Hand-over note: folding multi-tool pliers

I visited a distributor who sells to service technicians and outdoor shops. They want a folding multi-tool built round a pair of pliers, carried on the belt all day. They expect to take 50,000 a year.

**Carrying.** Their pouch takes 115 x 43 x 27 mm folded, over everything that sticks out. They want no more than 320 g.

**Pliers.** Reach of at least 45 mm beyond the joint, and 25 mm between the tips when open. With the hand 80 mm from the joint, they ask for twice the hand force at the tips and six times along the wire cutter. A squeeze of 300 N on each handle must leave no permanent bend.

**Other jobs.** Cutting, sawing, filing and snipping are the everyday ones, and must be possible while the pliers stay folded away. Sawing through rope, piercing leather, opening tins and driving slotted and cross-head screws may take a moment longer to reach. It must take 1/4 inch hexagon bits (6.35 mm across flats) and turn 7, 8, 10 and 14 mm nuts.

**Safety.** Anything with an edge or a point must lock when open. The long blades must hold against 50 N pressed on the back, 70 mm from their pivot, and the small tools against 50 N at the tip. A thumb must release any lock with no more than 35 N.

**Conditions.** Rain, mud and sweaty hands. Users wipe it and oil it now and then.

**Cost.** The works cost must stay under 24 euros, packed.

**Who makes it.** We are a hand-tool and cutlery maker with machining, turning, presses, hardening, grinding, polishing, welding and assembly. Our usual suppliers offer forgings, castings, moulded metal and plastic, fasteners, springs, bearings, plating and coatings.

**Design reasoning**

**What the hand and the pouch ask**

I start with the squeeze. 300 N on a handle 80 mm from the joint gives 300 x 80 / 45 = 533 N at the tip of a 45 mm jaw. At the inner end of the cutter, 9.6 mm from the joint, it gives 2.5 kN. The joint there carries 2.8 kN in one shear plane. A 5.9 mm rivet has 27.3 mm2, so it sees about 102 MPa, which soft 304 stainless bears, as it yields in shear at about 0.58 x 210 = 120 MPa.

The brief conflicts with itself on the pliers. A 45 mm reach with the hand at 80 mm gives 1.8 times the force, never 2. I choose reach, but no more than the 45 mm, as a 51 mm jaw would give only 1.6 times. The cutter ends at 13.3 mm, a toothed recess for round work runs to 35 mm and a fine-toothed flat nose to the tip. The jaws' backs run straight and stay deep for strength, so the nose ends 6.3 mm high, which is blunt for tight places.

Rigid pliers would be at least 80 + 45 = 125 mm long, so the handles must fold to meet 115 mm. Each handle turns about half a turn on its own pivot and shuts over the jaws. With 90 mm between front and rear pivots, the folded length is 104.5 mm.

**Where ten tools go**

If all the tools lay inside the handles, none could be reached with the pliers folded. So the four everyday ones (knife, scissors, file, saw) lie on the outer faces of the handles and open from the front pivots. The short ones lie inside and open from the rear pivots.

I consider putting all four long tools on one handle. That adds a 2.28 mm blade and a 0.3 mm washer on each side, 5.2 mm in all, and takes the thickness from 24.0 to 29 mm. The pouch allows 27, so each handle gets two.

Inside the right handle are the awl, serrated blade, can opener and flat driver, each 1.9 mm thick, with 0.3 mm washers between. The left handle holds the bit holder in the same width. The wrench has no room inside, so it becomes a sheet channel that folds over the outside of the left handle.

**The handle as a folded strip**

A handle machined from bar would do the job, but not at 24 euros with 100,000 handles a year. I fold a channel from 1.21 mm strip of 420 stainless in a progressive die, then harden it to 46 HRC. Both handles use the same channel, turned over, and both jaws are one part.

When the handle is open, the end of the channel floor meets a shoulder on the jaw, about 7.8 mm from the pivot. With the hand 62 mm from that pivot, the stop carries 300 x 62 / 7.8 = 2.4 kN. On a face 7 mm wide and 1.06 mm high that is about 320 MPa. The hardest-worked place is the neck where the floor runs into the pivot eye, so it gets a 1.8 mm radius. I estimate 820 MPa there, still to be tested.

A leaf spring on the floor presses on the jaw's tang. It drops onto a flat when the handle is open and into a notch when it is folded.

Separate side plates cover the long tools and carry the palm. They are of soft 304, because their tabs are staked into dovetails in the hardened channel.

**Locking the long tools**

A back spring would be an extra piece in an extra layer. Instead I cut a leaf from the channel wall and set it outward. When a blade is fully open its heel meets a flange of the channel, and the leaf springs behind the tang and wedges on an 8 degree ramp. The load of 50 N at 70 mm is 3.5 Nm. The nose bears about 3 mm off the pivot line, so it carries about 1.2 kN. On first contact, 0.6 mm deep and 2 mm wide, that is near 1,000 MPa; the seat grows as the leaf moves in. I estimate that the leaf buckles at about 7 Nm.

Pivot play uses up the leaf's travel. What locks therefore has a shaved or reamed 5.0 mm hole, on a front barrel ground to 4.95 mm. Folded, a 2 mm ball in the leaf sits in a dimple of the tang and keeps the blade shut.

**One lever for all the short tools**

A lock for each short tool would cost parts. One lever per handle rocks on a pin, and its tapered bar crosses every tang. The bar wedges in a notch when a tool is open and presses on a flat when it is folded. The longest short tool reaches 51 mm, so 50 N at its tip puts 50 x 51 / 5.2 = 490 N on the notch. The 2.35 mm pin carries this in double shear: 490 / (2 x 4.34) = 56 MPa. The pin is of 304, so that its tail can be set flush.

In the right handle the washers are keyed to a flat on the rear barrel, so one tool doesn't drag the next.

**Materials and processes**

- Jaws: investment cast in 420, machined, hardened, with the running faces ground.
- Blades, short tools and wrench: blanked from 420 and hardened; the wrench is also pressed to shape. Blade edges are ground; the saw's teeth are cut and the file's coined while soft. They share a few strip gauges.
- Cutters, lock levers and bit holder: metal injection moulded, since each would otherwise need much machining. The cutters are 420. The levers and the holder are 42CrMo4, hardened and blackened.
- Pivot barrels, screws and most rivets: cold headed from 304.
- Springs: 301 strip. Plain and keyed washers: phosphor bronze, which runs well against steel.

I buy the 2 mm balls, the 1.6 mm spring rivets, the DIN 137 wave washers that give the wrench its friction, and the double-ended PH1/PH2 bit.

**Order of assembly**

The jaws are riveted and their cutters screwed in. Each channel gets its balls, side plates and springs. The four short tools and their washers are stacked on a rod and slid into the right channel, where the rear barrel pushes the rod out. The lock lever and its pin follow the tools, so that the bar doesn't press while they go in. On the left handle the wrench comes after the lever, and then the barrel. Then each handle slides onto its jaw tang, the long tools and washers are added, and the front barrel and screw close the stack. Each long tool has first been tried on its handle, and its ramp ground to the leaf. The bit goes in last. Both barrels are 0.7 mm shorter than their stacks, so the screw sets the side play; thread locker holds it.

**Check against the brief**

- Folded size: met, 104.5 x 38.7 x 24.0 mm against 115 x 43 x 27 mm, the last over the rear pivot heads.
- Mass: met on paper. I specify 266 g; my estimate by pieces runs to about 284 g, against 320 g.
- Reach and opening: met, 45 mm, and 2 x 45 x sin 16.7° = 26 mm.
- Force at the tips: missed, 80 / 45 = 1.8 times instead of 2. The buyer must say whether that will do, or 40 mm of reach for the full 2, with only 23 mm between the tips.
- Force at the cutter: met, from 8.3 times at the inner end to 6 at the outer. The edge ends 80 / 6 = 13.3 mm from the joint, as one that ran on to 17.8 mm would fall to 4.5 times there. That leaves 3.7 mm of edge, for thin wire only, so I have to ask the buyer which wire they cut.
- 300 N squeeze: to be tested, at the channel's neck first.
- Everyday tools with the pliers folded: met for knife and scissors, missed for the saw and file. The folded wrench covers the ends of these two, and must be swung aside first. I must ask the buyer whether that will do, or whether the wrench should be a loose flat piece, for which the pouch leaves 27 - 24 = 3 mm.
- Rope, leather, tins and screws: each has its tool, but how well it does the job is to be tested.
- Bits and nuts: met in size, with a 6.44 mm socket and 0.15 mm of clearance on each nut size.
- Locks: missed for the short tools, as a hard grip on the lever's pad can free them. Every tool with an edge or a point has a lock. Holding 50 N is to be tested, including the scissors, whose blade is only 1.21 mm thick.
- Release force: to be tested. I estimate 28 N on a leaf and 12 to 16 N on a lever.
- Weather: missed for the blackened levers, holder and bit, which will rust in rain and sweat if they are oiled only now and then. They need a plating, or stainless steel. The rest is stainless steel and bronze, but hardened 420 can pit in sweat and mud can keep a lock from seating, so both need a trial.
- Works cost: not costed. It must be worked out, packed, against the 24 euros before release. The stamped channel, the shared parts, the headed pivots and the single lever serve it. The fitting of four ramps to their leaves adds to it.

There are some other weak spots. The lever's pad stands proud, so a hard grip on it can free a short tool. The walls beside it must rise to its height, as the spring and the folded tools leave it no room to sink. That height is up to 1.5 mm above the floor when a tool is locked. But the pad's ears lie where the walls would stand, and the folded wrench leaves only about 1 mm there, so I have to work out a new place for the ears and more room under the wrench. A trial must then show that a thumb tip still frees the tool and a hard grip doesn't. The leaf has only a few hundredths of a millimetre in reserve for wear. So each tang's ramp is ground to its own leaf with the pivot play taken up, an extra fitting step. The wear must still be tested. The wrench is for light nuts only: I estimate 2 Nm on the 7 mm opening, while an M4 nut of class 8 is tightened to about 3 Nm. That opening needs more metal round it, unless the buyer wants it for light nuts alone. No spring opens the jaws; the hand does.

**Locks that grip, load or wear can defeat**

The higher walls beside the pad, a wrench that leaves the saw and file free, more metal round its 7 mm opening, and levers, holder and bit that resist rust aren't yet in the model that follows. The pad, the leaf's wear and the 50 N tests hold up its release, since a lock that gives way lets an edge close on fingers.

design.py (build123d, millimetres) builds the pieces and their assembly, and ends with product, the parts list, where each made piece names the folder of its shop programs. Its other words: bodies: what moves as one, the first standing still; joins: how the copies of a body hold; joints: a tree, each at 0 in the pose drawn; after: joints that move first; holds_by: the pair that keeps a setting, or hand, or load; stops: copies that meet at the end of a range; followers: pushed along until they touch; springs: their two ends; order: each copy with the way it comes from, and how far; show: about six seconds of the product at work; stands: false if it is held, hung or bolted down; comes_out: pulls right out; bends: pressed aside as the other moves; limbs: a latch, tab or flap that bends as part of its piece; yearly: how many are made in a year; spec: the ratings, loads, sizes and flows of such a product. Part 1 of 2:

FILE: design.py
from math import asin, atan2, cos, degrees, hypot, radians, sin, sqrt, tan

from build123d import *


# Outlines are corners (x, y) or (x, y, radius), anticlockwise.

# Stock
STEEL, SOFT, SPRING, TOUGH, BRONZE = "stainless steel 420", "stainless steel 304", "stainless spring steel 301", "alloy steel 42CrMo4", "phosphor bronze"
SHEET, LONG_T, SHORT_T, WASHER_T = 1.21, 2.28, 1.9, 0.3  # strip gauges
SPRING_T, FINGER_T, SHIM_T, SPACER_T = 0.76, 0.46, 0.76, 3.04

# Layers, from the middle plane outward
STACK, SIDE_PLAY = 2 * SHORT_T + 2.5 * WASHER_T, 0.15  # the stack and the jaw slide in with play, which the pivot screws take up
INNER = STACK + SIDE_PLAY / 2
WALL = INNER + SHEET
BLADE = WALL + WASHER_T
PLATE = WALL + SPACER_T
FACE = PLATE + SHEET
FRONT_SEAT = BLADE + LONG_T

# Pivots
BORE, LOOSE_BORE, BARREL_D = 5, 5.1, 4.95  # what locks has a shaved hole, the rest a punched one
KEY_FLAT = 2.1  # from the rear barrel's axis to its flat, which keys it to the walls, and the washers to it
THREAD, THREAD_DEPTH, SCREW_L, PITCH = 3, 7, 6, {3: 0.5, 2.5: 0.45}  # M3
BARREL_GAP, BARREL_CHAMFER = 0.7, 0.15  # even a long barrel in a thin stack ends short of its screw's head, which so sets the side play
FRONT_BARREL_L, REAR_BARREL_L = 2 * FRONT_SEAT - BARREL_GAP, 2 * FACE - BARREL_GAP
FRONT_HEAD, REAR_HEAD, CUTTER_HEAD = (12.8, 8.6, 2.5, 0.8), (6.4, 4.8, 1.9, 1), (5, 3.2, 1.8, 0.7)  # across, top, height, rim
T10, T8 = (2.8, 1), (2.4, 0.85)  # six-lobe recesses, ISO 10664: across and deep
WASHER_D = 9
WAVE_WASHER = (10, 5.3, 0.5)  # DIN 137 A for M5, drawn flat; it is the wrench's friction spring

# Jaw: x from the rivet to the tip
JAW_L, JAW_T, TIP_W, TIP_T, TAPER_FROM, JAW_CHAMFER = 45, 7, 3.15, 2.4, 29, 1.1
HUB_R, BOSS_R, TANG = 9.4, 4.5, (-16.3, -8.7)
CAM_R, CAM_FLAT = 5.9, 5  # the tang is a cam: the tang spring drops onto its flat when the handle is open
CAM_NOTCH = [(0, -6.55), (2.25, -4.65, 1), (5, -4.65), (5, -8), (0, -8)]  # and into this notch when it is folded
JAW_BACK = (-1.8, 15.2)  # this corner meets the other jaw's tang and ends the opening
GRIP_TEETH = [(19.5, 2.2), (21.5, 1.7), (23, 2.6), (24, 2), (25.2, 2.9), (26.5, 2.1), (28, 3), (29.2, 1.9), (30.4, 2.6), (31.5, 1.3), (32.7, 1.8), (33.5, 0.5), (35, 0)]
FINE_FROM, FINE_PITCH, FINE_COUNT, FINE_DEPTH = 36, 1, 8, 0.2
NECK = [(-9, -0.5), (-16, -0.5), (-16, -13.35), (-7.4, -13.35, 5), (2.1, -10.6, 3), (6.5, -6.8)]
LAP = [(-9.9, -17), (17.2, -17), (17.2, 7.4, 3), (8.3, 7.4), (8.3, 17), (-9.9, 17)]  # half lap, and the pocket that backs the cutter
RIVET_HEAD, RIVET_HOLE, RIVET_D = 7.6, 6, 5.9  # shank
CUTTER = [(9.6, -0.2), (13.3, -0.2), (13.3, 2.1, 0.4), (17.15, 2.1, 0.3), (17.15, 7.35, 3), (8.8, 7.35, 0.3), (9.6, 2.1)]  # the edge ends where a hand at 80 mm still gives six times its force
CUTTER_T, CUTTER_ANGLE, CUTTER_AT, CUTTER_THREAD, CUTTER_HOLE, CUTTER_SCREW_L = 1.9, 42, (13.2, 4.6), 2.5, 2.7, 5
CUTTER_RELIEF = (0.04, 1)  # depth at the edge and angle, so that the edges pass each other whatever the rivet's end play

# Handle: x from the front pivot to the rear one, y toward the palm
HALF_W, REAR, LEVER_AT = 8.5, (90, 0.5), (79.5, -5.8)
FLOOR_L, FLOOR_R = 61.5, 1.5 * SHEET
FLOOR, PALM = SHEET - HALF_W, HALF_W - SHEET
WALL_FOOT = FLOOR + FLOOR_R
STOP_X, STOP_END, STOP_TOP = 3.5, 13.3, 9.3  # a flange of the wall: the heel of an open long tool meets its front end, at x = -STOP_X
STOP_FOOT, RELIEF_R, NECK_R = PALM - FLOOR_R, 1.5, 1.8  # the flange ends in a round relief, and the floor runs into the pivot eye on a radius
TAB_X, TAB_W, TAB_FLARE, TAB_HEAD = (21, 40, 56, 72), 4, 0.25, (5.4, 0.25)  # side plate tabs, staked in dovetails of the wall
DOVETAILS = [[(x + TAB_W / 2, HALF_W), (x + TAB_W / 2 + TAB_FLARE, PALM), (x - TAB_W / 2 - TAB_FLARE, PALM), (x - TAB_W / 2, HALF_W)] for x in TAB_X]
WALL_LINE = [(FLOOR_L, WALL_FOOT), (FLOOR_L, -4.8, 0.6), (69, -4.8, 8), (75, -7.4, 4), (77.3, -7.4, 1), (78.3, -8.6, 2), (80.7, -8.6, 2), (81.9, -7.4, 1.5),
             (97.6, -7.4, 6), (97.6, HALF_W, 7.8), *[corner for dovetail in DOVETAILS[::-1] for corner in dovetail], (STOP_END + 2 * RELIEF_R, HALF_W, 0.5), (STOP_END + 2 * RELIEF_R, STOP_FOOT, RELIEF_R),
             (-STOP_X, STOP_FOOT), (-6.5, 3, 4), (-6.5, WALL_FOOT, 4.6)]
WALL_WINDOWS = [[(41.5, -4, 1.6), (51.5, -4, 1.6), (51.5, 4.5, 1.6), (41.5, 4.5, 1.6)],
                [(53.5, -3.2, 1.2), (58.5, -3.2, 1.2), (62, 4.5, 1.2), (53.5, 4.5, 1.2)],
                [(61.3, -2.3, 1), (71.5, -2.3, 1), (69.5, 4.5, 1), (64.4, 4.5, 1)],
                [(73.5, -3.2, 1.2), (76.5, -3.2, 1.2), (76.5, 4.5, 1.2), (72.3, 4.5, 1.2)],
                [(78.5, -2.8, 1.2), (83.5, -2.8, 1.2), (83.5, -1.2, 0.3), (78.5, 1, 0.8)]]

# Liner lock: a leaf of the wall springs out behind the tang, and its nose wedges on a ramp at the tang's edge
LOCK_FACE, RAMP_FOOT, RAMP_ANGLE = 5.4, 5, 8  # the face as blanked, and the ramp that is ground right across it
LEAF_BITE, LEAF_REACH = 0.6, 1.9  # the leaf meets the ramp this deep, and can go on so far as it takes up play and wear
LEAF_KNEE, LEAF_ROOT, LEAF_Y, SLOT_W, SLOT_R = 34, 35.5, (-4.2, 0), 1.5, 1.2
LEAF_RUN = LEAF_KNEE - RAMP_FOOT - LEAF_BITE * tan(radians(RAMP_ANGLE))
LEAF_TIP, NOSE_Y, NOSE_L = LEAF_KNEE - hypot(LEAF_RUN, WASHER_T + LEAF_BITE), -2.2, 0.35  # the nose bears where the tang's chamfer has run out
NOSE_BLANK = LEAF_TIP - 0.2  # the nose as punched; it is ground to lie flat on the ramp
BALL_D, BALL_HOLE, BALL_PROUD, BALL_AT = 2, 1.98, 0.25, (7.5, sum(LEAF_Y) / 2)  # detent ball, pressed into a reamed seat in the leaf
DIMPLE_D, DIMPLE_DEPTH, DIMPLE_AT = 1.2, 0.4, (BALL_AT[0], BALL_AT[1] - 0.1)  # its seat in the tang lies off centre, so that it pulls the tool shut
LEAF_SET = degrees(atan2(WASHER_T - BALL_PROUD, LEAF_KNEE - BALL_AT[0]))  # as its ball rides on a tang
LEAF_LOCKED, LEAF_FREE = (degrees(atan2(WASHER_T + depth, LEAF_RUN)) - LEAF_SET for depth in (LEAF_BITE, LEAF_REACH))  # further when locked, and when free
NOSE_ANGLE = RAMP_ANGLE - LEAF_LOCKED

# Side plate
LIP_R, LIP_ARC, LIP_FOOT, PLATE_X = HALF_W - REAR[1], (-3, 75), BLADE + SHEET + 0.4, STOP_END + 0.2  # the wrench passes under the lip
PLATE_LINE = [(PLATE_X, PALM - SHEET), (PLATE_X, 5, 1.5), (20.5, 1.6, 4), (52.5, 1.6, 1.2), (55, -2.6, 1.5), (84.3, -2.6, 1.2), (87.3, -7.9, 3), (96.8, -7.9, 5), (96.8, -1.3, 0.6),
              (94.9, -1.3, 0.6), (94.9, 0.3), (93.8, 4.1), (91.4, 5.7), (89.7, 5.4, 0.5), (89.7, PALM - SHEET)]
PLATE_WINDOWS = [[(57, -0.4, 0.8), (64.7, -0.4, 1.2), (67.5, 4.4, 0.4), (54.2, 4.4, 0.4)],
                 [(67.6, -0.4, 0.4), (77.8, -0.4, 1.2), (80.7, 4.3, 0.4), (70.6, 4.3, 1.2)],
                 [(81.3, -0.6, 0.6), (84.1, -0.6, 0.6), (84.1, 2.1, 0.6), (81.3, 2.1, 0.6)],
                 [(88.6, -5.9, 1.2), (94.3, -5.9, 1.8), (94.3, -3.5, 0.5), (87.2, -3.5, 0.4)]]

# Rear lock: lever about its pin, drawn with the bar riding on the round tangs
SHORT_R, NOTCH_Y, BAR_W, BAR_TAPER = 5.9, -4.5, 2.2, 5.5  # the tapered bar wedges between a low wall that locks and a tall one that stops
BAR_X, BAR_Y = REAR[0] - LEVER_AT[0], REAR[1] - SHORT_R - LEVER_AT[1]
LEVER_W, LEVER_HUB, PAD_END, PAD_Y, PAD_BACK, EAR_L = 8.7, 2.05, -14.5, -2.2, 0.5, 2.5
PIN_HEAD, PIN_HOLE, PIN_D = 2.9, 2.4, 2.35
RIB_PITCH, RIB_W, RIB_H, RIB_SWEEP, RIB_COUNT = 3.85, 2.3, 0.6, 1.6, 7
LOCK_SEAT, LOCK_DROP, LOCK_PRESS = 5.5, 6.5, -2  # degrees: wedged in a notch, on the flats of folded tools, and under the thumb
LOCK_SPRING_X, LOCK_SPRING_W, LOCK_RIVET_X, LOCK_RIVET_D, LOCK_RIVET_HOLE = (42, 69.5), 5.4, 47, 1.6, 1.7
JOG_X, JOG_H, JOG_ANGLE, JOG_R, LOCK_FREE = 50, 0.7, 9, 4, 7.4

# Tang spring: riveted to the floor, with a nose that presses on the jaw's cam
TANG_SPRING_END, TANG_RIVET_X, TANG_KNEE, TANG_FREE = 41.5, 37.5, 11.5, 6.4
TANG_SPRING_SIDE = [(TANG_SPRING_END, 2.7), (35, 2.7), (32, 3.7), (8, 3.7), (4.5, 3), (0, 3)]  # place and half width
CREST_X, CREST_R, CREST_TAIL, CREST_LEG = 3.2, 4 * SPRING_T, 34, 0.8  # the nose: place, inner radius, and the slope and length of its tail

# Long tools: x from the pivot to the tip, as they lie folded
TANG_R = 6.9
CHAMFER_R, CHAMFER_ANGLE, CHAMFER_ARC, CHAMFER_END = 6.3, 50, 200, 11  # on the face toward the wall, a chamfer clears the bend of the stop flange
LONG_TANG = [(9, 7.15, 1.2), (-2.85, 7.05, 6.9), (-LOCK_FACE, 4.7, 0.4), (-LOCK_FACE, -4.3, 0.5), (-3.2, -TANG_R, 6.5), (0.5, -TANG_R, 3), (STOP_X, -6, 0.3), (STOP_X, -HALF_W - 0.2, 0.3)]  # locking face
KNIFE_EDGE = [(11.6, 6.2), (50, 5.3), (83.3, 1.2)]
KNIFE_SPINE = [(24.5, -9.6, 40), (49.5, -8.2, 60), (77, -7.8, 6)]
CHOIL = [(11.6, 6.2), (10.4, 4.4, 0.8), (9.3, 5.5, 1)]
THUMB_SLOT = [(11.5, -6.1, 0.9), (24.7, -6.7, 3), (32.7, -5.1, 1.3), (32.7, -2.3, 1.3), (15.2, -1.9, 2), (10.3, -5, 0.7)]
KNIFE_GRINDS = [(0.15, 7), (0, 18)]  # height at the edge and angle: the flank, then the edge itself
SPINE_BEVEL, SPINE_CHAMFER = [(5, -8.9), (24.5, -9.6), (49.5, -8.3), (77, -7.9)], 0.5
SWEDGE, SLOT_CHAMFER = [(76, -8.6), (83.6, 1.2)], 0.4
FILE_LINE = [(22, -9.7, 60), (73, -7.5, 0.5), (73, -2.4, 0.5), (58.5, 1.8, 8), (12.8, 4, 0.5), (12, 2.3, 0.8), (9.6, 2.3, 1)]
FILE_CUT_FROM, FILE_MIDDLE, FILE_PITCH, FILE_CUTS, FILE_ANGLE, FILE_DEPTH, FILE_RELIEF = 17.5, 2.7, 0.85, 62, 58, 0.2, 20
NICK_AT, NICK_R, NICK_DEPTH, NICK_ANGLE = (31.2, -8.2), 28, 0.65, 18
SAW_TIP = [(69, -HALF_W, 0.6), (69.3, -7.2, 0.4), (68, -6.5, 0.5), (69, -5.4, 0.5), (71.2, -5, 0.8), (71.9, -2.6, 0.8), (69.3, -1.8, 0.8)]
SAW_FIRST, SAW_PITCH, SAW_COUNT, SAW_RISE, GULLET_ANGLE = (67.6, 0.2), 3.55, 15, 0.08, 60
SAW_STEP, SAW_TAPER = 9, 1.7
SNIP_AT, SNIP_HOLE, SNIP_RIVET_D, SNIP_HEAD, SNIP_OPEN = (49.4, -0.2), 3, 2.9, 4.6, 11
SNIP_SHOULDER, SNIP_BORE, SNIP_FLOAT = 3.6, 3.7, 0.02  # the rivet is set against a shoulder, on which the moving blade turns
BOW_X, BOW_FREE = 5, 0.7  # when free, the moving blade leans so many degrees toward the fixed one, which presses the edges together
FIXED_EDGE = [(56, -1.9), (78.2, 1.1)]
FIXED_LINE = [(52.3, -5.6, 1), (*FIXED_EDGE[0], 0.6), (*FIXED_EDGE[1], 0.3), (76, 6, 4), (45, 5.6, 4), (39, 2, 4), (14, 2, 3)]
MOVING_EDGE = [(28.5, 2.3), (5.5, 2)]  # about the rivet, shut
MOVING_LINE = [(-4, -4.9, 0.6), (4, -4.9, 5), (32.4, -2.6, 1.5), (32.4, 1, 1.5), (28.9, 1, 0.4), (*MOVING_EDGE[0], 0.3), (*MOVING_EDGE[1], 1), (2, 6, 3), (-38.5, 6, 1.6), (-38.5, 2.6, 1.6), (-4, 2.6, 1.5)]  # the thumb lever lands on the spring's eye
SNIP_GRIND = (0.1, 18)
PEG_AT, PEG_D, PEG_H, PEG_HOLE = (10, -1), 2.4, 0.6, 2.5
SNIP_SPRING = [(-5, -5, 4.8), (5, -5, 3), (9, -7, 3), (44.3, -5.6, 0.4), (44.9, -2.2, 0.4), (13.5, -2.2, 1.1), (13.5, 0.2, 1.1), (42.3, 0.3, 1.5), (44.2, 4.4, 0.45), (43, 4.4, 0.45), (41.5, 1.3, 0.8),
               (13.5, 2.4, 3), (9, 2.4, 3), (5, 5, 3), (-5, 5, 4.8)]  # eye, stop bar and tapered spring arm
SNIP_SPRING_HOLES = [((0, (LOOSE_BORE - BARREL_D) / 2), LOOSE_BORE), ((PEG_AT[0], PEG_AT[1] - (PEG_HOLE - PEG_D) / 2), PEG_HOLE)]  # off centre by their play, so that they bear on barrel and peg as the arm presses
NAIL_SLOT = [(25, -4.8, 0.55), (39, -4.6, 0.55), (39, -3.4, 0.55), (25, -3.6, 0.55)]  # a nail lifts the scissors by it

# Short tools: x from the pivot to the tip, as they stand locked
SHOULDER = -7.8
SHORT_FLAT = [(10.5, 3.85, 2), (3, 4.5, 3), (-3.5, 4.75)]  # the bar presses on it and keeps the tool folded
AWL_EDGE = [(42.3, 3), (12, 3)]
AWL_LINE = [(13.2, SHOULDER, 0.5), (10.8, -5.3, 1.8), (12.3, -2.5, 1.8), (31, -1.4, 30), (*AWL_EDGE[0], 0.1), (6, 3, 2)]
AWL_ANGLE, EYE_AT, EYE_L, EYE_W = 50, (28.2, 0.7), 4.6, 2.1
SERRATED_EDGE = [(51.1, 3.6), (13, 3)]
SERRATED_LINE = [(12.8, SHOULDER, 0.5), (12.5, -5.2, 0.8), (14.8, -5, 1.5), (17.3, -6, 2), (48.8, -1.2, 3), (*SERRATED_EDGE[0], 0.1)]
SCALLOP_FROM, SCALLOPS, SCALLOP_SETS = 47, [(2, 0.45), (2, 0.45), (5.1, 0.7)], 4  # width and depth
SERRATED_Z, SERRATED_ANGLE, SCALLOP_ANGLE = 0.3, 17, 20  # the flank is ground on one face, the scallops on the other
OPENER_EDGE = [(28, 5.2), (28.3, -1.8)]
OPENER_LINE = [(13.7, SHOULDER, 0.4), (13.6, -5.7, 0.6), (15.6, -5.6, 1.5), (19.5, -7.4, 4), (39.5, -3.4, 0.4), (39.3, -0.7, 0.4), (36.7, -0.3, 0.5), (34, 5.2, 7), (*OPENER_EDGE[0], 0.6),
               (*OPENER_EDGE[1], 1.4), (17.1, -2.2, 1.8), (16.9, 2.4, 1.8), (19.7, 2.2, 1.2), (21.5, 1.2, 0.3), (22, 2, 0.3), (18.8, 4.8, 5)]
OPENER_ANGLE = 35
DRIVER_LINE = [(13, SHOULDER, 0.5), (13, -5.4, 0.6), (15.2, -5.4, 1.5), (18, -6.2, 2), (39.9, -1, 0.4), (39.7, 3.4, 0.8), (30.2, 5.2, 1.8), (27, -0.3, 4), (14.5, -1.3, 2.5), (12.3, 3.6, 1)]
TIPS = {"file": (73, 6.5, 0.9), "opener": (39.4, 4, 0.7), "driver": (39.8, 7, 0.9)}  # screwdriver tips: end, taper, thickness

# Bit holder and bit: 1/4 inch hexagon, ISO 1173 C 6.3
BIT_AF, SOCKET_AF, SOCKET_X = 6.35, 6.44, (6, 19.7)
POINT_X, POINT_D = 4, 3.6  # pocket for the spare point
HOLDER_W, HOLDER_T, HOLDER_TANG_T, HOLDER_CHAMFER = 9, 8.2, 2 * (STACK - WASHER_T), 0.9
HOLDER_LINE = [(14.2, SHOULDER, 0.3), (14.2, -7, 0.3), (13, -6.4, 0.6), (13, -4, 0.6), (5, -4)]
HOOK_T, HOOK_POCKET, HOLDER_WINDOW = 5.4, (5, 11.8), (SOCKET_X[0], 15.8, 5)
FINGER_W, FINGER_X, FINGER_ANGLE, FINGER_CREST, FINGER_TAIL, FINGER_R, FINGER_SLOT = 3.2, 11.6, 25, 1.55, 0.45, 4 * FINGER_T, (SOCKET_X[0], 17.3)
FINGER_ROOT_R = 1
BIT_L, BIT_HEX, BIT_ENDS = 30, (9.4, 20.6), [(4, 0.5), (4.6, 0.7)]  # PH1 and PH2: across the wings, and across the point
BIT_NOTCH = 0.25  # the finger catches in one of two notches in a flat

# Wrench: x from the pivot to the tip, y to its outer face
WRENCH_Y, WRENCH_HALF, WRENCH_JOG, WRENCH_KNEE, WRENCH_SLOPE = 10.3, 10.1, (7.5, 13.5), 31.5, 6
WRENCH_SIDE = [(-6, -6, 5.9), (6, -6, 5.9), (6, 2, 2), (8, 4.4, 3), (30.8, 5, 1.6), (30.8, 12), (7, 12), (7, 7.8, 0.6), (0.5, 7.8, 0.5), (0.5, 6, 0.3), (-6, 6, 5.9)]
WRENCH_TIP = [(29, -7.6), (31.5, -7.6, 3), (49.5, -5.3, 4.5), (49.5, 5.3, 4.5), (31.5, 7.6, 3), (29, 7.6)]
HEXAGONS, HEX_PLAY = {10: 16.3, 14: 23.2, 8: 38.9, 7: 42.7}, 0.15  # across flats, ISO 272, and place
WRENCH_HOLES, WRENCH_HOLE_D = (32.9, 4.8), 2.5

GAPE, SPLAY = 16.7, 6.3
POSE = {"knife": -11.4, "scissors": -27.4, "file": -11.4, "saw": -22.4, "awl": 82.6, "serrated": 45.1, "opener": 0, "driver": 25.6, "holder": 2, "wrench": -96.4}
LONG_OPEN, FOLDED, WRENCH_FOLDED, WRENCH_OPEN, HOLDER_FOLDED = -180, 182, -177.7, 6, 178.6


def rounded(corners):
    """A face through the corners, with their radii."""
    with BuildSketch(mode=Mode.PRIVATE) as face:
        Polygon(*[c[:2] for c in corners])
        for x, y, radius in (c for c in corners if len(c) == 3):
            fillet(face.vertices().sort_by_distance((x, y, 0))[0], radius)
    return face.sketch


def bevel(start, end, z, angle, reach=12):
    """What a wheel takes from a straight edge: the metal lies to its left and rises from z; a negative angle is the underside."""
    along, slope, side = Vector(end) - Vector(start), tan(radians(angle)), 1 if angle > 0 else -1
    with BuildPart(mode=Mode.PRIVATE) as wedge:
        with BuildSketch(Plane((*start, z), x_dir=(-along.Y, along.X, 0), z_dir=along)):
            Polygon((-2, -2 * slope), (reach, reach * slope), (reach, reach * slope + side * 5), (-2, reach * slope + side * 5))
        extrude(amount=along.length)
    return wedge.part

def lock_ramp(z=0, side=-1):
    """The ramp on a long tool's locking face; z is its face toward the wall, which lies below (side -1) or above (1)."""
    return (-LOCK_FACE, TANG_R), (-LOCK_FACE, -TANG_R), z - side * (LOCK_FACE - RAMP_FOOT) / tan(radians(RAMP_ANGLE)), side * (90 - RAMP_ANGLE)


def tip_grinds(name, thickness):
    """The two flanks of a screwdriver tip."""
    end, taper, tip = TIPS[name]
    angle = degrees(atan2((thickness - tip) / 2, taper))
    return [((end, -12), (end, 8), (thickness + side * tip) / 2, side * angle) for side in (1, -1)]


def blank(corners, thickness, grinds=(), windows=(), bore=BORE):
    """A blanked tool on z = 0, with its pivot hole, windows and ground bevels."""
    with BuildPart(mode=Mode.PRIVATE) as tool:
        with BuildSketch():
            add(rounded(corners))
            Circle(bore / 2, mode=Mode.SUBTRACT)
            for window in windows:
                add(rounded(window), mode=Mode.SUBTRACT)
        extrude(amount=thickness)
        for grind in grinds:
            add(bevel(*grind), mode=Mode.SUBTRACT)
    return tool.part

def long_tool(corners, thickness, grinds=(), windows=(), side=-1):
    """A long tool with its lock ramp, chamfer and detent dimple on the face toward the wall: below (side -1) or above (1)."""
    z = thickness * (side > 0)
    with BuildPart(mode=Mode.PRIVATE) as tool:
        add(blank(corners, thickness, [lock_ramp(z, side), *grinds], windows))
        with Locations(Plane((*DIMPLE_AT, z), z_dir=(0, 0, side))):
            Hole(DIMPLE_D / 2, DIMPLE_DEPTH)
        with BuildSketch(Plane.YZ) as section:
            Polygon((CHAMFER_R, z), (CHAMFER_R + 1.5, z), (CHAMFER_R + 1.5, z - side * 1.5 * tan(radians(CHAMFER_ANGLE))))
        revolve(axis=Axis.Z, revolution_arc=CHAMFER_ARC, mode=Mode.SUBTRACT)
        extrude(Plane.YZ * section.sketch_local, amount=CHAMFER_END, dir=(1, 0, 0), mode=Mode.SUBTRACT)
    return tool.part


def keyed(across):
    """The section of the rear barrel, or of a hole that is keyed to it."""
    with BuildSketch(mode=Mode.PRIVATE) as face:
        Circle(across / 2)
        split(bisect_by=Plane.ZX.offset(KEY_FLAT + (across - BARREL_D) / 2), keep=Keep.BOTTOM)
    return face.sketch


def turned(profile):
    with BuildPart(mode=Mode.PRIVATE) as round_piece:
        with BuildSketch(Plane.XZ):
            add(rounded(profile))
        revolve(axis=Axis.Z)
    return round_piece.part


def six_lobe(across):
    return [(across / 2 * r * cos(radians(60 * k + a)), across / 2 * r * sin(radians(60 * k + a))) for k in range(6) for a, r in ((-9, 1), (9, 1), (21, 0.74), (39, 0.74))]


def headed_profile(head, shank, length, lead=0.3):
    across, top, height, rim = head
    return [(0, -length), (shank / 2 - lead, -length), (shank / 2, lead - length), (shank / 2, 0), (across / 2, 0), (across / 2, rim), (top / 2, height), (0, height)]


def headed(head, shank, length, recess, tapped=False):
    """A screw or barrel: the head stands on z = 0."""
    with BuildPart() as pin:
        add(turned(headed_profile(head, shank, length, BARREL_CHAMFER if tapped else 0.3)))
        with BuildSketch(Plane.XY.offset(head[2])):
            Polygon(*six_lobe(recess[0]))
        extrude(amount=-recess[1], mode=Mode.SUBTRACT)
        if tapped:
            with Locations(Plane((0, 0, -length), z_dir=(0, 0, -1))):
                Hole(THREAD / 2, THREAD_DEPTH)
                Hole(THREAD / 2 - 0.25, THREAD_DEPTH + 1.5)
    return pin.part


def make_front_screw():
    return headed(FRONT_HEAD, THREAD, SCREW_L, T10)


def make_front_barrel():
    return headed(FRONT_HEAD, BARREL_D, FRONT_BARREL_L, T10, tapped=True)


def make_rear_screw():
    return headed(REAR_HEAD, THREAD, SCREW_L, T10)


def make_rear_barrel():
    with BuildPart() as barrel:
        add(headed(REAR_HEAD, BARREL_D, REAR_BARREL_L, T10, tapped=True))
        with Locations((0, KEY_FLAT, 0)):
            Box(BARREL_D, 1, REAR_BARREL_L, align=(Align.CENTER, Align.MIN, Align.MAX), mode=Mode.SUBTRACT)
    return barrel.part


def make_cutter_screw():
    return headed(CUTTER_HEAD, CUTTER_THREAD, CUTTER_SCREW_L, T8)


def flush_rivet(head, shank, length):
    sink = (head - shank) / 2
    return turned([(0, -length / 2), (head / 2, -length / 2), (shank / 2, sink - length / 2), (shank / 2, length / 2 - sink), (head / 2, length / 2), (0, length / 2)])


def make_jaw_rivet():
    return flush_rivet(RIVET_HEAD, RIVET_D, JAW_T)


def scissor_rivet_profile(tail):
    """Head and shoulder lie in the moving blade, below z = 0."""
    under = -SHEET - SNIP_FLOAT
    return [(0, under), (SNIP_HEAD / 2, under), (SNIP_SHOULDER / 2, under + (SNIP_HEAD - SNIP_SHOULDER) / 2), (SNIP_SHOULDER / 2, 0), (SNIP_RIVET_D / 2, 0), *tail]


def make_scissor_rivet():
    return turned(scissor_rivet_profile([(SNIP_RIVET_D / 2, SHEET - (SNIP_HEAD - SNIP_RIVET_D) / 2), (SNIP_HEAD / 2, SHEET), (0, SHEET)]))


def ring(thickness, across=WASHER_D, bore=LOOSE_BORE):
    with BuildPart() as washer:
        with BuildSketch():
            Circle(across / 2)
            Circle(bore / 2, mode=Mode.SUBTRACT)
        extrude(amount=thickness)
    return washer.part


def make_washer():
    return ring(WASHER_T)


def make_keyed_washer():
    # it can't turn, so one short tool doesn't drag the next
    with BuildPart() as washer:
        with BuildSketch():
            Circle(WASHER_D / 2)
            add(keyed(BORE), mode=Mode.SUBTRACT)
        extrude(amount=WASHER_T)
    return washer.part


def make_spacer():
    return ring(SPACER_T)


def make_shim():
    return ring(SHIM_T)


def make_wave_washer():
    across, bore, thickness = WAVE_WASHER
    return ring(thickness, across, bore)


def make_detent_ball():
    with BuildPart() as ball:
        Sphere(BALL_D / 2)
    return ball.part


def make_jaw():
    fine = [(FINE_FROM + (k + part) * FINE_PITCH, depth) for k in range(FINE_COUNT) for part, depth in ((0, 0), (0.3, FINE_DEPTH), (0.6, 0))]
    with BuildPart() as jaw:
        with BuildSketch():
            add(rounded([(0, 0), (9, GRIP_TEETH[0][1]), *GRIP_TEETH, *fine, (JAW_L, 0), (JAW_L, TIP_W, 0.4), (*JAW_BACK, 2), (-6.9, 6.3)]))
            Circle(HUB_R)
            add(rounded(NECK))
            with Locations(Location(TANG, SPLAY)):
                Circle(CAM_R)
                with Locations((0, CAM_FLAT)):
                    RectangleRounded(CAM_R, CAM_R, 0.6, align=(Align.MAX, Align.MIN), mode=Mode.SUBTRACT)
                Polygon((0, 0), (2, 0), (2, HALF_W - 0.4), (0, HALF_W - 0.15))  # shoulder that the handle's floor bears on
            with Locations(TANG):
                add(rounded(CAM_NOTCH), mode=Mode.SUBTRACT)
        extrude(amount=JAW_T / 2, both=True)
        for side in (1, -1):
            add(bevel((JAW_L, -2), (JAW_L, 16), side * TIP_T / 2, side * degrees(atan2((JAW_T - TIP_T) / 2, JAW_L - TAPER_FROM)), 25), mode=Mode.SUBTRACT)
            add(bevel((JAW_L, TIP_W), (JAW_BACK[0] - 3.9, JAW_BACK[1] + 1), side * (JAW_T / 2 - JAW_CHAMFER), side * 45, 2), mode=Mode.SUBTRACT)
        with Locations(TANG):
            Cylinder(BOSS_R, 2 * STACK)
        with BuildSketch():
            add(rounded(LAP))
        extrude(amount=-INNER, mode=Mode.SUBTRACT)
        with Locations((0, 0, JAW_T / 2)):
            CounterSinkHole(RIVET_HOLE / 2, RIVET_HEAD / 2, counter_sink_angle=90)
        with Locations(TANG):
            Hole(BORE / 2)
        with Locations(CUTTER_AT):
            Hole(CUTTER_THREAD / 2)
    return jaw.part


CUTTER_GRINDS = [((8, CUTTER[0][1]), (20, CUTTER[0][1]), -CUTTER_RELIEF[0], angle) for angle in (-CUTTER_ANGLE, CUTTER_RELIEF[1])]


def make_cutter(ground=True):
    with BuildPart() as cutter:
        with BuildSketch():
            add(rounded(CUTTER))
            with Locations(CUTTER_AT):
                Circle(CUTTER_HOLE / 2, mode=Mode.SUBTRACT)
        extrude(amount=-CUTTER_T)
        for grind in CUTTER_GRINDS if ground else ():
            add(bevel(*grind), mode=Mode.SUBTRACT)
    return cutter.part


LEAF_BACK = LEAF_TIP + NOSE_L
LEAF_LINE = [(NOSE_BLANK, LEAF_Y[0], 0.3), (NOSE_BLANK, NOSE_Y), (LEAF_BACK, NOSE_Y + 1), (LEAF_BACK, LEAF_Y[1], 0.3)]
LEAF_SLOT = [(NOSE_BLANK - SLOT_W, LEAF_Y[0] - SLOT_W, SLOT_R), (LEAF_ROOT, LEAF_Y[0] - SLOT_W, 0.7), (LEAF_ROOT, LEAF_Y[0], 0.7), *LEAF_LINE, (LEAF_ROOT, LEAF_Y[1], 0.7), (LEAF_ROOT, LEAF_Y[1] + SLOT_W, 0.7),
             (LEAF_BACK - SLOT_W, LEAF_Y[1] + SLOT_W, SLOT_R), (LEAF_BACK - SLOT_W, NOSE_Y + 1.4), (NOSE_BLANK - SLOT_W, NOSE_Y + 0.3, SLOT_R)]  # it stops at the top of the channel's corner, which carries the squeeze
NOSE_FACE = Pos(LEAF_TIP, sum(LEAF_Y) / 2, BLADE - BALL_PROUD) * Rot(0, NOSE_ANGLE, 0)


def make_channel():
    with BuildPart() as channel:
        with BuildSketch(Plane.XY.offset(INNER)):
            add(rounded(WALL_LINE))
            for window in WALL_WINDOWS:
                add(rounded(window), mode=Mode.SUBTRACT)
            Circle(BORE / 2, mode=Mode.SUBTRACT)
            with Locations(REAR):
                add(keyed(BORE), mode=Mode.SUBTRACT)
        extrude(amount=SHEET)
        with BuildSketch(Plane.YZ.offset(-NECK_R)):
            add(rounded([(-HALF_W, 0), (FLOOR, 0), (FLOOR, INNER, FLOOR_R), (WALL_FOOT + 1, INNER), (WALL_FOOT + 1, WALL), (-HALF_W, WALL, FLOOR_R + SHEET)]))
        extrude(amount=NECK_R + FLOOR_L)
        with BuildSketch(Plane.XY.offset(WALL)):
            add(rounded(LEAF_SLOT))
            with Locations((LEAF_KNEE, sum(LEAF_Y) / 2)):
                Rectangle(LEAF_KNEE - LEAF_TIP + 0.5, LEAF_Y[1] - LEAF_Y[0] + 1, align=(Align.MAX, Align.CENTER))
        extrude(amount=-2 * SHEET, mode=Mode.SUBTRACT)
        with Locations((*LEVER_AT, WALL)):
            CounterSinkHole(PIN_HOLE / 2, PIN_HEAD / 2, counter_sink_angle=90)
        with BuildSketch(Plane.XY.offset(INNER)) as leaf:
            add(rounded([(LEAF_KNEE + 0.5, LEAF_Y[0]), (LEAF_KNEE + 0.5, LEAF_Y[1]), *LEAF_LINE[::-1]]))
            with Locations(BALL_AT):
                Circle(BALL_HOLE / 2, mode=Mode.SUBTRACT)
        add(extrude(amount=SHEET, mode=Mode.PRIVATE).rotate(Axis((LEAF_KNEE, 0, WALL), (0, 1, 0)), LEAF_SET))
        with Locations(NOSE_FACE):
            Box(0.5, LEAF_Y[1] - LEAF_Y[0] + 0.2, 3 * SHEET, align=(Align.MAX, Align.CENTER, Align.CENTER), mode=Mode.SUBTRACT)
        with BuildSketch(Plane.YZ.offset(-STOP_X)):
            add(rounded([(STOP_FOOT - 1, INNER), (HALF_W, INNER, FLOOR_R + SHEET), (HALF_W, STOP_TOP), (PALM, STOP_TOP), (PALM, WALL, FLOOR_R), (STOP_FOOT - 1, WALL)]))
        extrude(amount=STOP_X + STOP_END + RELIEF_R)
        mirror(about=Plane.XY)
        with BuildSketch():  # the relief and the neck run on into the bends
            for x, y, radius, side in ((STOP_END + RELIEF_R, STOP_FOOT, RELIEF_R, Align.MIN), (-NECK_R, WALL_FOOT, NECK_R, Align.MAX)):
                with Locations((x, y)):
                    SlotOverall(HALF_W, 2 * radius, rotation=90, align=(side, Align.CENTER))
        extrude(amount=STOP_TOP, both=True, mode=Mode.SUBTRACT)
        with BuildSketch(Plane.XZ):
            with Locations((LOCK_RIVET_X, 0), (TANG_RIVET_X, 0)):
                Circle(LOCK_RIVET_HOLE / 2)
        extrude(amount=HALF_W, mode=Mode.SUBTRACT)
    return channel.part


def plate_rim(out, foot):
    """The section of the palm flange or of the heel lip."""
    bend = out - 2 * SHEET
    with BuildSketch(mode=Mode.PRIVATE) as rim:
        add(rounded([(bend - 1, PLATE), (out - SHEET, PLATE, SHEET), (out - SHEET, INNER), (out, INNER), (out, FACE, 2 * SHEET), (bend - 1, FACE)]))
        split(bisect_by=Plane.ZX.offset(foot))
    return rim.sketch


def make_side_plate_a(staked=True):
    # pressed by itself so that it can have its curved heel lip, and staked to the channel
    with BuildPart() as plate:
        with BuildSketch(Plane.XY.offset(PLATE)):
            add(rounded(PLATE_LINE))
        extrude(amount=SHEET)
        with BuildSketch(Plane.YZ.offset(PLATE_X)):
            add(plate_rim(HALF_W, WALL))
        extrude(amount=PLATE_LINE[-1][0] - PLATE_X)
        with BuildSketch(Plane((*REAR, 0), x_dir=(1, 0, 0), z_dir=(0, -1, 0)).rotated((0, 0, LIP_ARC[0]))):
            add(plate_rim(LIP_R, LIP_FOOT))
        revolve(axis=Axis((*REAR, 0), (0, 0, 1)), revolution_arc=LIP_ARC[1] - LIP_ARC[0])
        with BuildSketch(Plane.XY.offset(PLATE)):
            for window in PLATE_WINDOWS:
                add(rounded(window))
            with Locations(REAR):
                Circle(LOOSE_BORE / 2)
        extrude(amount=SHEET, mode=Mode.SUBTRACT)
        for x, dovetail in zip(TAB_X, DOVETAILS):
            if staked:
                with BuildSketch(Plane.XY.offset(INNER)):
                    Polygon(*dovetail[::-1])
                extrude(amount=SHEET)
            width, height = TAB_HEAD if staked else (TAB_W - 0.1, (SHEET * (TAB_W + TAB_FLARE) + TAB_HEAD[0] * TAB_HEAD[1]) / (TAB_W - 0.1))
            with Locations((x, HALF_W, INNER if staked else WALL)):
                Box(width, SHEET, height, align=(Align.CENTER, Align.MAX, Align.MAX))
    return plate.part


def make_side_plate_b(staked=True):
    return mirror(make_side_plate_a(staked), Plane.XY)


def bar_flank(side, y):
    """A point on the bar's locking flank (side -1) or stopping flank (1), about the lever's pin."""
    return BAR_X + side * (BAR_W / 2 + (BAR_Y - y) * tan(radians(BAR_TAPER))), y


def make_lock_lever():
    right = bar_flank(1, PAD_Y)[0]
    with BuildPart() as lever:
        with BuildSketch():
            add(rounded([(PAD_END, PAD_Y), (right, PAD_Y), (*bar_flank(1, BAR_Y), 0.2), (*bar_flank(-1, BAR_Y), 0.2), (*bar_flank(-1, -0.8), 0.2), (7, -0.4, 2), (3, 0.4, 2), (PAD_END, PAD_BACK, 0.3)]))
            Circle(LEVER_HUB)
            Circle(PIN_HOLE / 2, mode=Mode.SUBTRACT)
        extrude(amount=LEVER_W / 2, both=True)
        with BuildSketch(Plane.XZ.offset(-PAD_Y)):  # chevron ribs
            with Locations([(PAD_END + k * RIB_PITCH, 0) for k in range(RIB_COUNT)]):
                edge = [(0, -LEVER_W / 2), (RIB_SWEEP, -1.5), (RIB_SWEEP, 1.5), (0, LEVER_W / 2)]
                Polygon(*[(x + RIB_W, z) for x, z in edge], *edge[::-1])
            with Locations((right - 0.5, 0)):
                Rectangle(5, LEVER_W, align=(Align.MIN, Align.CENTER), mode=Mode.SUBTRACT)
        extrude(amount=RIB_H)
        with BuildSketch():  # ears that land on the walls and end the thumb's stroke
            add(rounded([(PAD_END, PAD_Y), (PAD_END + EAR_L, PAD_Y), (PAD_END + EAR_L, PAD_BACK), (PAD_END, PAD_BACK, 0.3)]))
        extrude(amount=WALL, both=True)
        with BuildSketch():  # seat of the spring, sloped so that only its tip bears
            tip, seat = LOCK_SPRING_X[1] - LEVER_AT[0], FLOOR + JOG_H - LEVER_AT[1]
            Polygon((PAD_END, seat - 0.4), (tip - 0.5, seat), (tip + 1, seat), (tip + 1, 2), (PAD_END, 2))
        extrude(amount=LOCK_SPRING_W / 2 + 0.3, both=True, mode=Mode.SUBTRACT)
    return lever.part


def make_lever_pin():
    return flush_rivet(PIN_HEAD, PIN_D, 2 * WALL)


def strip(line, thickness, radius):
    """The side view of a bent spring strip, about its middle line."""
    with BuildSketch(mode=Mode.PRIVATE) as side:
        with BuildLine():
            FilletPolyline(*line, radius=radius + thickness / 2)
        trace(line_width=thickness)
    return side.sketch


JOG_END = JOG_X + JOG_H / tan(radians(JOG_ANGLE))


def make_lock_spring():
    # riveted to the floor; it pushes the lever's pad outward
    middle = FLOOR + SPRING_T / 2
    with BuildPart() as spring:
        with BuildSketch():
            add(strip([(LOCK_SPRING_X[0], middle), (JOG_X, middle), (JOG_END, middle + JOG_H), (LOCK_SPRING_X[1], middle + JOG_H)], SPRING_T, JOG_R))
        extrude(amount=LOCK_SPRING_W / 2, both=True)
        with BuildSketch(Plane.XZ):
            with Locations((LOCK_RIVET_X, 0)):
                Circle(LOCK_RIVET_HOLE / 2)
        extrude(amount=HALF_W, mode=Mode.SUBTRACT)
    return spring.part

def tang_spring_line():
    """The middle line of the tang spring, and the slope on which it rises from the floor to its nose."""
    middle, radius = FLOOR + SPRING_T / 2, CREST_R + SPRING_T / 2
    centre = Vector(CREST_X, -CAM_FLAT - CREST_R - SPRING_T)
    reach = Vector(TANG_KNEE, middle) - centre
    slope = degrees(asin(radius / reach.length) - atan2(reach.Y, reach.X))
    half, tail = radians(slope + CREST_TAIL) / 2, radians(CREST_TAIL)
    peak = centre + Vector(sin(half - tail), cos(half - tail)) * (radius / cos(half))
    end = peak - Vector(cos(tail), sin(tail)) * (radius * tan(half) + CREST_LEG)
    return [(TANG_SPRING_END, middle), (TANG_KNEE, middle), (peak.X, peak.Y), (end.X, end.Y)], slope


def make_tang_spring():
    # it snaps the handle open and holds it folded
    with BuildPart() as spring:
        with BuildSketch():
            add(strip(tang_spring_line()[0], SPRING_T, CREST_R))
        extrude(amount=INNER, both=True)
        with BuildSketch(Plane.XZ):
            Polygon(*TANG_SPRING_SIDE, *[(x, -z) for x, z in TANG_SPRING_SIDE[::-1]])
        extrude(amount=HALF_W, mode=Mode.INTERSECT)
        with BuildSketch(Plane.XZ):
            with Locations((TANG_RIVET_X, 0)):
                Circle(LOCK_RIVET_HOLE / 2)
        extrude(amount=HALF_W, mode=Mode.SUBTRACT)
    return spring.part

def make_lock_rivet():
    grip = SHEET + SPRING_T
    shank, head, height = LOCK_RIVET_D / 2, 0.875 * LOCK_RIVET_D, 0.6 * LOCK_RIVET_D
    return turned([(0, -grip - height), (head, -grip - height, 0.9), (head, -grip), (shank, -grip), (shank, 0), (head, 0), (head, height, 0.9), (0, height)])


def knife_arc():
    with BuildLine(mode=Mode.PRIVATE) as line:
        ThreePointArc(*KNIFE_EDGE)
    return line.edge()


def knife_line():
    edge = knife_arc()
    belly = edge.position_at(0.5) + (edge.position_at(0.5) - (edge.position_at(0) + edge.position_at(1)) / 2)
    return [*LONG_TANG, *KNIFE_SPINE, (*KNIFE_EDGE[-1], 0.1), (belly.X, belly.Y, 0.9 * edge.radius), *CHOIL]


SPINE_GRINDS = [(start, end, z, angle) for start, end in [*zip(SPINE_BEVEL, SPINE_BEVEL[1:]), SWEDGE] for z, angle in ((LONG_T - SPINE_CHAMFER, 45), (SPINE_CHAMFER, -45))]


def make_knife():
    edge = knife_arc()
    centre, radius, heel = edge.arc_center, edge.radius, edge.position_at(0) - edge.arc_center
    with BuildPart() as knife:
        add(long_tool(knife_line(), LONG_T, SPINE_GRINDS, [THUMB_SLOT]))
        chamfer(max(knife.faces().sort_by(Axis.Z)[-1].inner_wires(), key=lambda wire: wire.length).edges(), SLOT_CHAMFER)
        for height, angle in KNIFE_GRINDS:
            for side in (1, -1):
                with BuildSketch(Plane(centre + (0, 0, LONG_T / 2), x_dir=heel, z_dir=(heel.Y, -heel.X, 0))):
                    slope = tan(radians(angle))
                    Polygon(*[(radius - x, side * z) for x, z in ((-1, height - slope), (10, height + 10 * slope), (10, 5), (-1, 5))])
                revolve(axis=Axis(centre, (0, 0, -1)), revolution_arc=degrees(edge.length / radius) + 1, mode=Mode.SUBTRACT)
    return knife.part


def file_line():
    return [*LONG_TANG, *FILE_LINE]


def file_punch():
    """What the coining punch presses into the file: two cuts with their steep faces toward the tip, and the nail nick."""
    rise, slope, cuts = FILE_DEPTH + 0.01, tan(radians(FILE_RELIEF)), []
    for angle, ahead in ((FILE_ANGLE, -1), (-FILE_ANGLE, 1)):
        with BuildPart(mode=Mode.PRIVATE) as cut:
            with BuildSketch(*[Plane((FILE_CUT_FROM + k * FILE_PITCH, -FILE_MIDDLE, 0), x_dir=(-sin(radians(angle)), cos(radians(angle)), 0), z_dir=(cos(radians(angle)), sin(radians(angle)), 0)) for k in range(FILE_CUTS)]):
                Polygon((0, FILE_DEPTH), (ahead * rise / slope, FILE_DEPTH - rise), (-ahead * rise * slope, FILE_DEPTH - rise))
            extrude(amount=10, both=True)
        cuts.append(cut.part)
    with BuildPart(mode=Mode.PRIVATE) as nick:
        with Locations(Pos(*NICK_AT, NICK_DEPTH) * Rot(-90 - NICK_ANGLE, 0, 0)):
            Cylinder(NICK_R, 3, align=(Align.CENTER, Align.MIN, Align.MIN))
        with Locations(NICK_AT):
            Box(20, 8, 2 * NICK_DEPTH + 0.02, mode=Mode.INTERSECT)
        split(bisect_by=Plane.XZ.offset(-NICK_AT[1]), keep=Keep.BOTTOM)
    return [nick.part, *cuts]


def make_file():
    # its cut face is z = 0, away from the wall
    with BuildPart() as file:
        add(long_tool(file_line(), LONG_T, tip_grinds("file", LONG_T), side=1))
        for cut in file_punch():
            add(cut, mode=Mode.SUBTRACT)
    return file.part


def saw_point(k):
    return SAW_FIRST[0] - k * SAW_PITCH, SAW_FIRST[1] + k * SAW_PITCH * SAW_RISE


def saw_line():
    return [*LONG_TANG, *SAW_TIP, (*saw_point(0), 0.3), (*saw_point(SAW_COUNT + 0.5), 0.5)]


GULLET_SKEW = degrees(atan2(SAW_PITCH / 2, LONG_T))
GULLET_DEPTH = (SAW_PITCH - 0.2) / 2 * cos(radians(GULLET_SKEW)) / tan(radians(GULLET_ANGLE / 2))
SAW_BACK = 14  # from the line of the points
SAW_GRINDS = [((SAW_STEP - 1, saw_point(0)[1] + (saw_point(0)[0] - SAW_STEP + 1) * SAW_RISE - SAW_BACK), (saw_point(-2)[0], saw_point(-2)[1] - SAW_BACK), (LONG_T + side * LONG_T) / 2 - side * SAW_BACK * tan(radians(SAW_TAPER)), side * SAW_TAPER)
              for side in (1, -1)]  # both faces taper from the points to the back, so that the blade clears its kerf


def make_saw():
    half = (GULLET_DEPTH + 1) * tan(radians(GULLET_ANGLE / 2))
    with BuildPart() as saw:
        add(long_tool(saw_line(), LONG_T))
        for skew in (GULLET_SKEW, -GULLET_SKEW):
            for k in range(SAW_COUNT):
                with BuildSketch(Pos(saw_point(k + 0.5)) * Rot(0, skew, 0)):
                    Polygon((0, -GULLET_DEPTH), (half, 1), (-half, 1))
                extrude(amount=6, both=True, mode=Mode.SUBTRACT)
        for grind in SAW_GRINDS:
            add(bevel(*grind, reach=SAW_BACK + 1), mode=Mode.SUBTRACT)
    return saw.part


FIXED_GRIND = ((FIXED_EDGE[0][0] - 0.7, FIXED_EDGE[0][1] - 0.1), (FIXED_EDGE[1][0] + 1.5, FIXED_EDGE[1][1] + 0.2), *SNIP_GRIND)
MOVING_GRIND = ((MOVING_EDGE[0][0] + 0.4, MOVING_EDGE[0][1]), MOVING_EDGE[1], SHEET - SNIP_GRIND[0], -SNIP_GRIND[1])


def make_fixed_scissor_blade():
    with BuildPart() as blade:
        add(long_tool([*LONG_TANG, *FIXED_LINE], SHEET, [FIXED_GRIND], side=1))
        with Locations((*SNIP_AT, SHEET)):
            CounterSinkHole(SNIP_HOLE / 2, SNIP_HEAD / 2, counter_sink_angle=90)
        with Locations(PEG_AT):  # half-sheared peg that keys the spring
            Cylinder(PEG_D / 2, PEG_H, align=(Align.CENTER, Align.CENTER, Align.MAX))
        with Locations((*PEG_AT, SHEET)):
            Hole(PEG_D / 2, PEG_H)
    return blade.part


def make_moving_scissor_blade():
    with BuildPart() as blade:
        add(blank(MOVING_LINE, SHEET, [MOVING_GRIND], bore=SNIP_BORE))
        with Locations(Plane(origin=(0, 0, 0), z_dir=(0, 0, -1))):
            CounterSinkHole(SNIP_BORE / 2, SNIP_HEAD / 2, counter_sink_angle=90)
    return blade.part


def make_scissor_spring():
    with BuildPart() as spring:
        with BuildSketch():
            add(rounded(SNIP_SPRING))
            add(rounded(NAIL_SLOT), mode=Mode.SUBTRACT)
            for centre, across in SNIP_SPRING_HOLES:
                with Locations(centre):
                    Circle(across / 2, mode=Mode.SUBTRACT)
        extrude(amount=SPRING_T)
    return spring.part


def notch_wall(side, y):
    """A point on a wall of the notch, which is the bar's flank as it stands seated."""
    a, b = (Vector(*bar_flank(side, level)).rotate(Axis.Z, LOCK_SEAT) + Vector(*LEVER_AT) - Vector(*REAR) for level in (0, 1))
    return a.X + (y - a.Y) * (b.X - a.X) / (b.Y - a.Y), y


def short_line(line):
    """A short tool's outline with its tang: the flat, the round that the lock bar rides on, and the notch."""
    notch = [(*notch_wall(-1, NOTCH_Y), 0.2), (*notch_wall(1, NOTCH_Y), 0.2), (*notch_wall(1, SHOULDER), 0.4)]
    start, end = degrees(atan2(*SHORT_FLAT[-1][::-1])), 270 + degrees(asin(notch[0][0] / SHORT_R))
    step = (end - start) / 2
    corners = [(SHORT_R / cos(radians(step / 2)) * cos(radians(a)), SHORT_R / cos(radians(step / 2)) * sin(radians(a)), SHORT_R - 0.05) for a in (start + step / 2, end - step / 2)]
    return [*line, *[c for c in SHORT_FLAT if c[0] < line[-1][0]], *corners, (SHORT_R * cos(radians(end)), SHORT_R * sin(radians(end))), *notch]


AWL_GRIND = ((AWL_EDGE[0][0] + 1, AWL_EDGE[0][1]), AWL_EDGE[1], SHORT_T - 0.1, -AWL_ANGLE)


def make_awl():
    with BuildPart() as awl:
        add(blank(short_line(AWL_LINE), SHORT_T, [AWL_GRIND]))
        with BuildSketch():
            with Locations(EYE_AT):
                SlotOverall(EYE_L, EYE_W)
        extrude(amount=SHORT_T, mode=Mode.SUBTRACT)
    return awl.part


def serrated_line():
    return short_line([*SERRATED_LINE, (*SERRATED_EDGE[1], 1)])


SERRATED_GRINDS = [(*SERRATED_EDGE, SERRATED_Z, angle) for angle in (SERRATED_ANGLE, -SCALLOP_ANGLE)]


def scallops():
    """Each scallop is a cone that rises through the flank: its centre, and its radius and height at the bottom of the hollow."""
    (x1, y1), (x0, y0) = SERRATED_EDGE
    flank, cone, x = tan(radians(SERRATED_ANGLE)), tan(radians(SCALLOP_ANGLE)), SCALLOP_FROM
    for width, depth in (SCALLOPS * SCALLOP_SETS)[:-1]:
        sag = depth * (1 + flank / cone)
        radius = (width ** 2 / 4 + sag ** 2) / (2 * sag)
        x -= width
        yield (x + width / 2, y0 + (y1 - y0) * (x + width / 2 - x0) / (x1 - x0) + radius - depth), radius, SERRATED_Z + depth * flank


def make_serrated_blade():
    with BuildPart() as blade:
        add(blank(serrated_line(), SHORT_T, SERRATED_GRINDS))
        for centre, radius, height in scallops():
            foot = radius + height / tan(radians(SCALLOP_ANGLE))
            with Locations(centre):
                Cone(foot, 0, foot * tan(radians(SCALLOP_ANGLE)), align=(Align.CENTER, Align.CENTER, Align.MIN), mode=Mode.SUBTRACT)
    return blade.part


OPENER_GRINDS = [*tip_grinds("opener", SHORT_T), ((OPENER_EDGE[0][0], OPENER_EDGE[0][1] + 1), (OPENER_EDGE[1][0], OPENER_EDGE[1][1] + 1.4), SHORT_T - 0.1, -OPENER_ANGLE)]


def make_can_opener():
    return blank(short_line(OPENER_LINE), SHORT_T, OPENER_GRINDS)


def make_flat_driver():
    return blank(short_line(DRIVER_LINE), SHORT_T, tip_grinds("driver", SHORT_T))


def make_bit_holder():
    back, mouth = SOCKET_X
    with BuildPart() as holder:
        with BuildSketch(Plane.XY.offset(-HOLDER_TANG_T / 2)):
            add(rounded(short_line([(back - 1, SHOULDER), (back - 1, HOLDER_W / 2)])))
        extrude(amount=HOLDER_TANG_T - FINGER_T)
        with BuildSketch(Plane.YZ.offset(back - 1)) as section:
            Rectangle(HOLDER_W, HOLDER_T)
            chamfer(section.vertices(), HOLDER_CHAMFER)
        extrude(amount=mouth - back + 1)
        with BuildSketch():  # nail hook
            add(rounded([(back - 1, SHOULDER), *HOLDER_LINE]))
        extrude(amount=HOOK_T / 2, both=True)
        with BuildSketch(Plane.XY.offset(HOOK_T / 2)):
            add(rounded([(HOOK_POCKET[0], SHOULDER + 1), (HOOK_POCKET[1], SHOULDER + 1, 0.5), (HOOK_POCKET[1], -HOLDER_W / 2), (HOOK_POCKET[0], -HOLDER_W / 2)]))
        extrude(amount=-1.5, mode=Mode.SUBTRACT)
        with BuildSketch(Plane.YZ.offset(mouth)):
            RegularPolygon(SOCKET_AF / 2, 6, major_radius=False)
        extrude(amount=back - mouth, mode=Mode.SUBTRACT)
        with Locations(Plane.YZ.offset(back)):
            Hole(POINT_D / 2, back - POINT_X)
        with Locations((0, 0, HOLDER_TANG_T / 2 - FINGER_T)):  # groove in which the spring finger lies
            Box(2 * (back + 1), FINGER_W + 0.2, 1, align=(Align.CENTER, Align.CENTER, Align.MIN), mode=Mode.SUBTRACT)
        for (start, end, width), side in ((HOLDER_WINDOW, -1), ((*FINGER_SLOT, FINGER_W + 0.2), 1)):  # window, and the slot for the spring finger
            with BuildSketch():
                with Locations(((start + end) / 2, 0)):
                    RectangleRounded(end - start, width, 0.6)
            extrude(amount=side * INNER, mode=Mode.SUBTRACT)
        Hole(BORE / 2)
    return holder.part


FINGER_RUN = FINGER_CREST / tan(radians(FINGER_ANGLE))
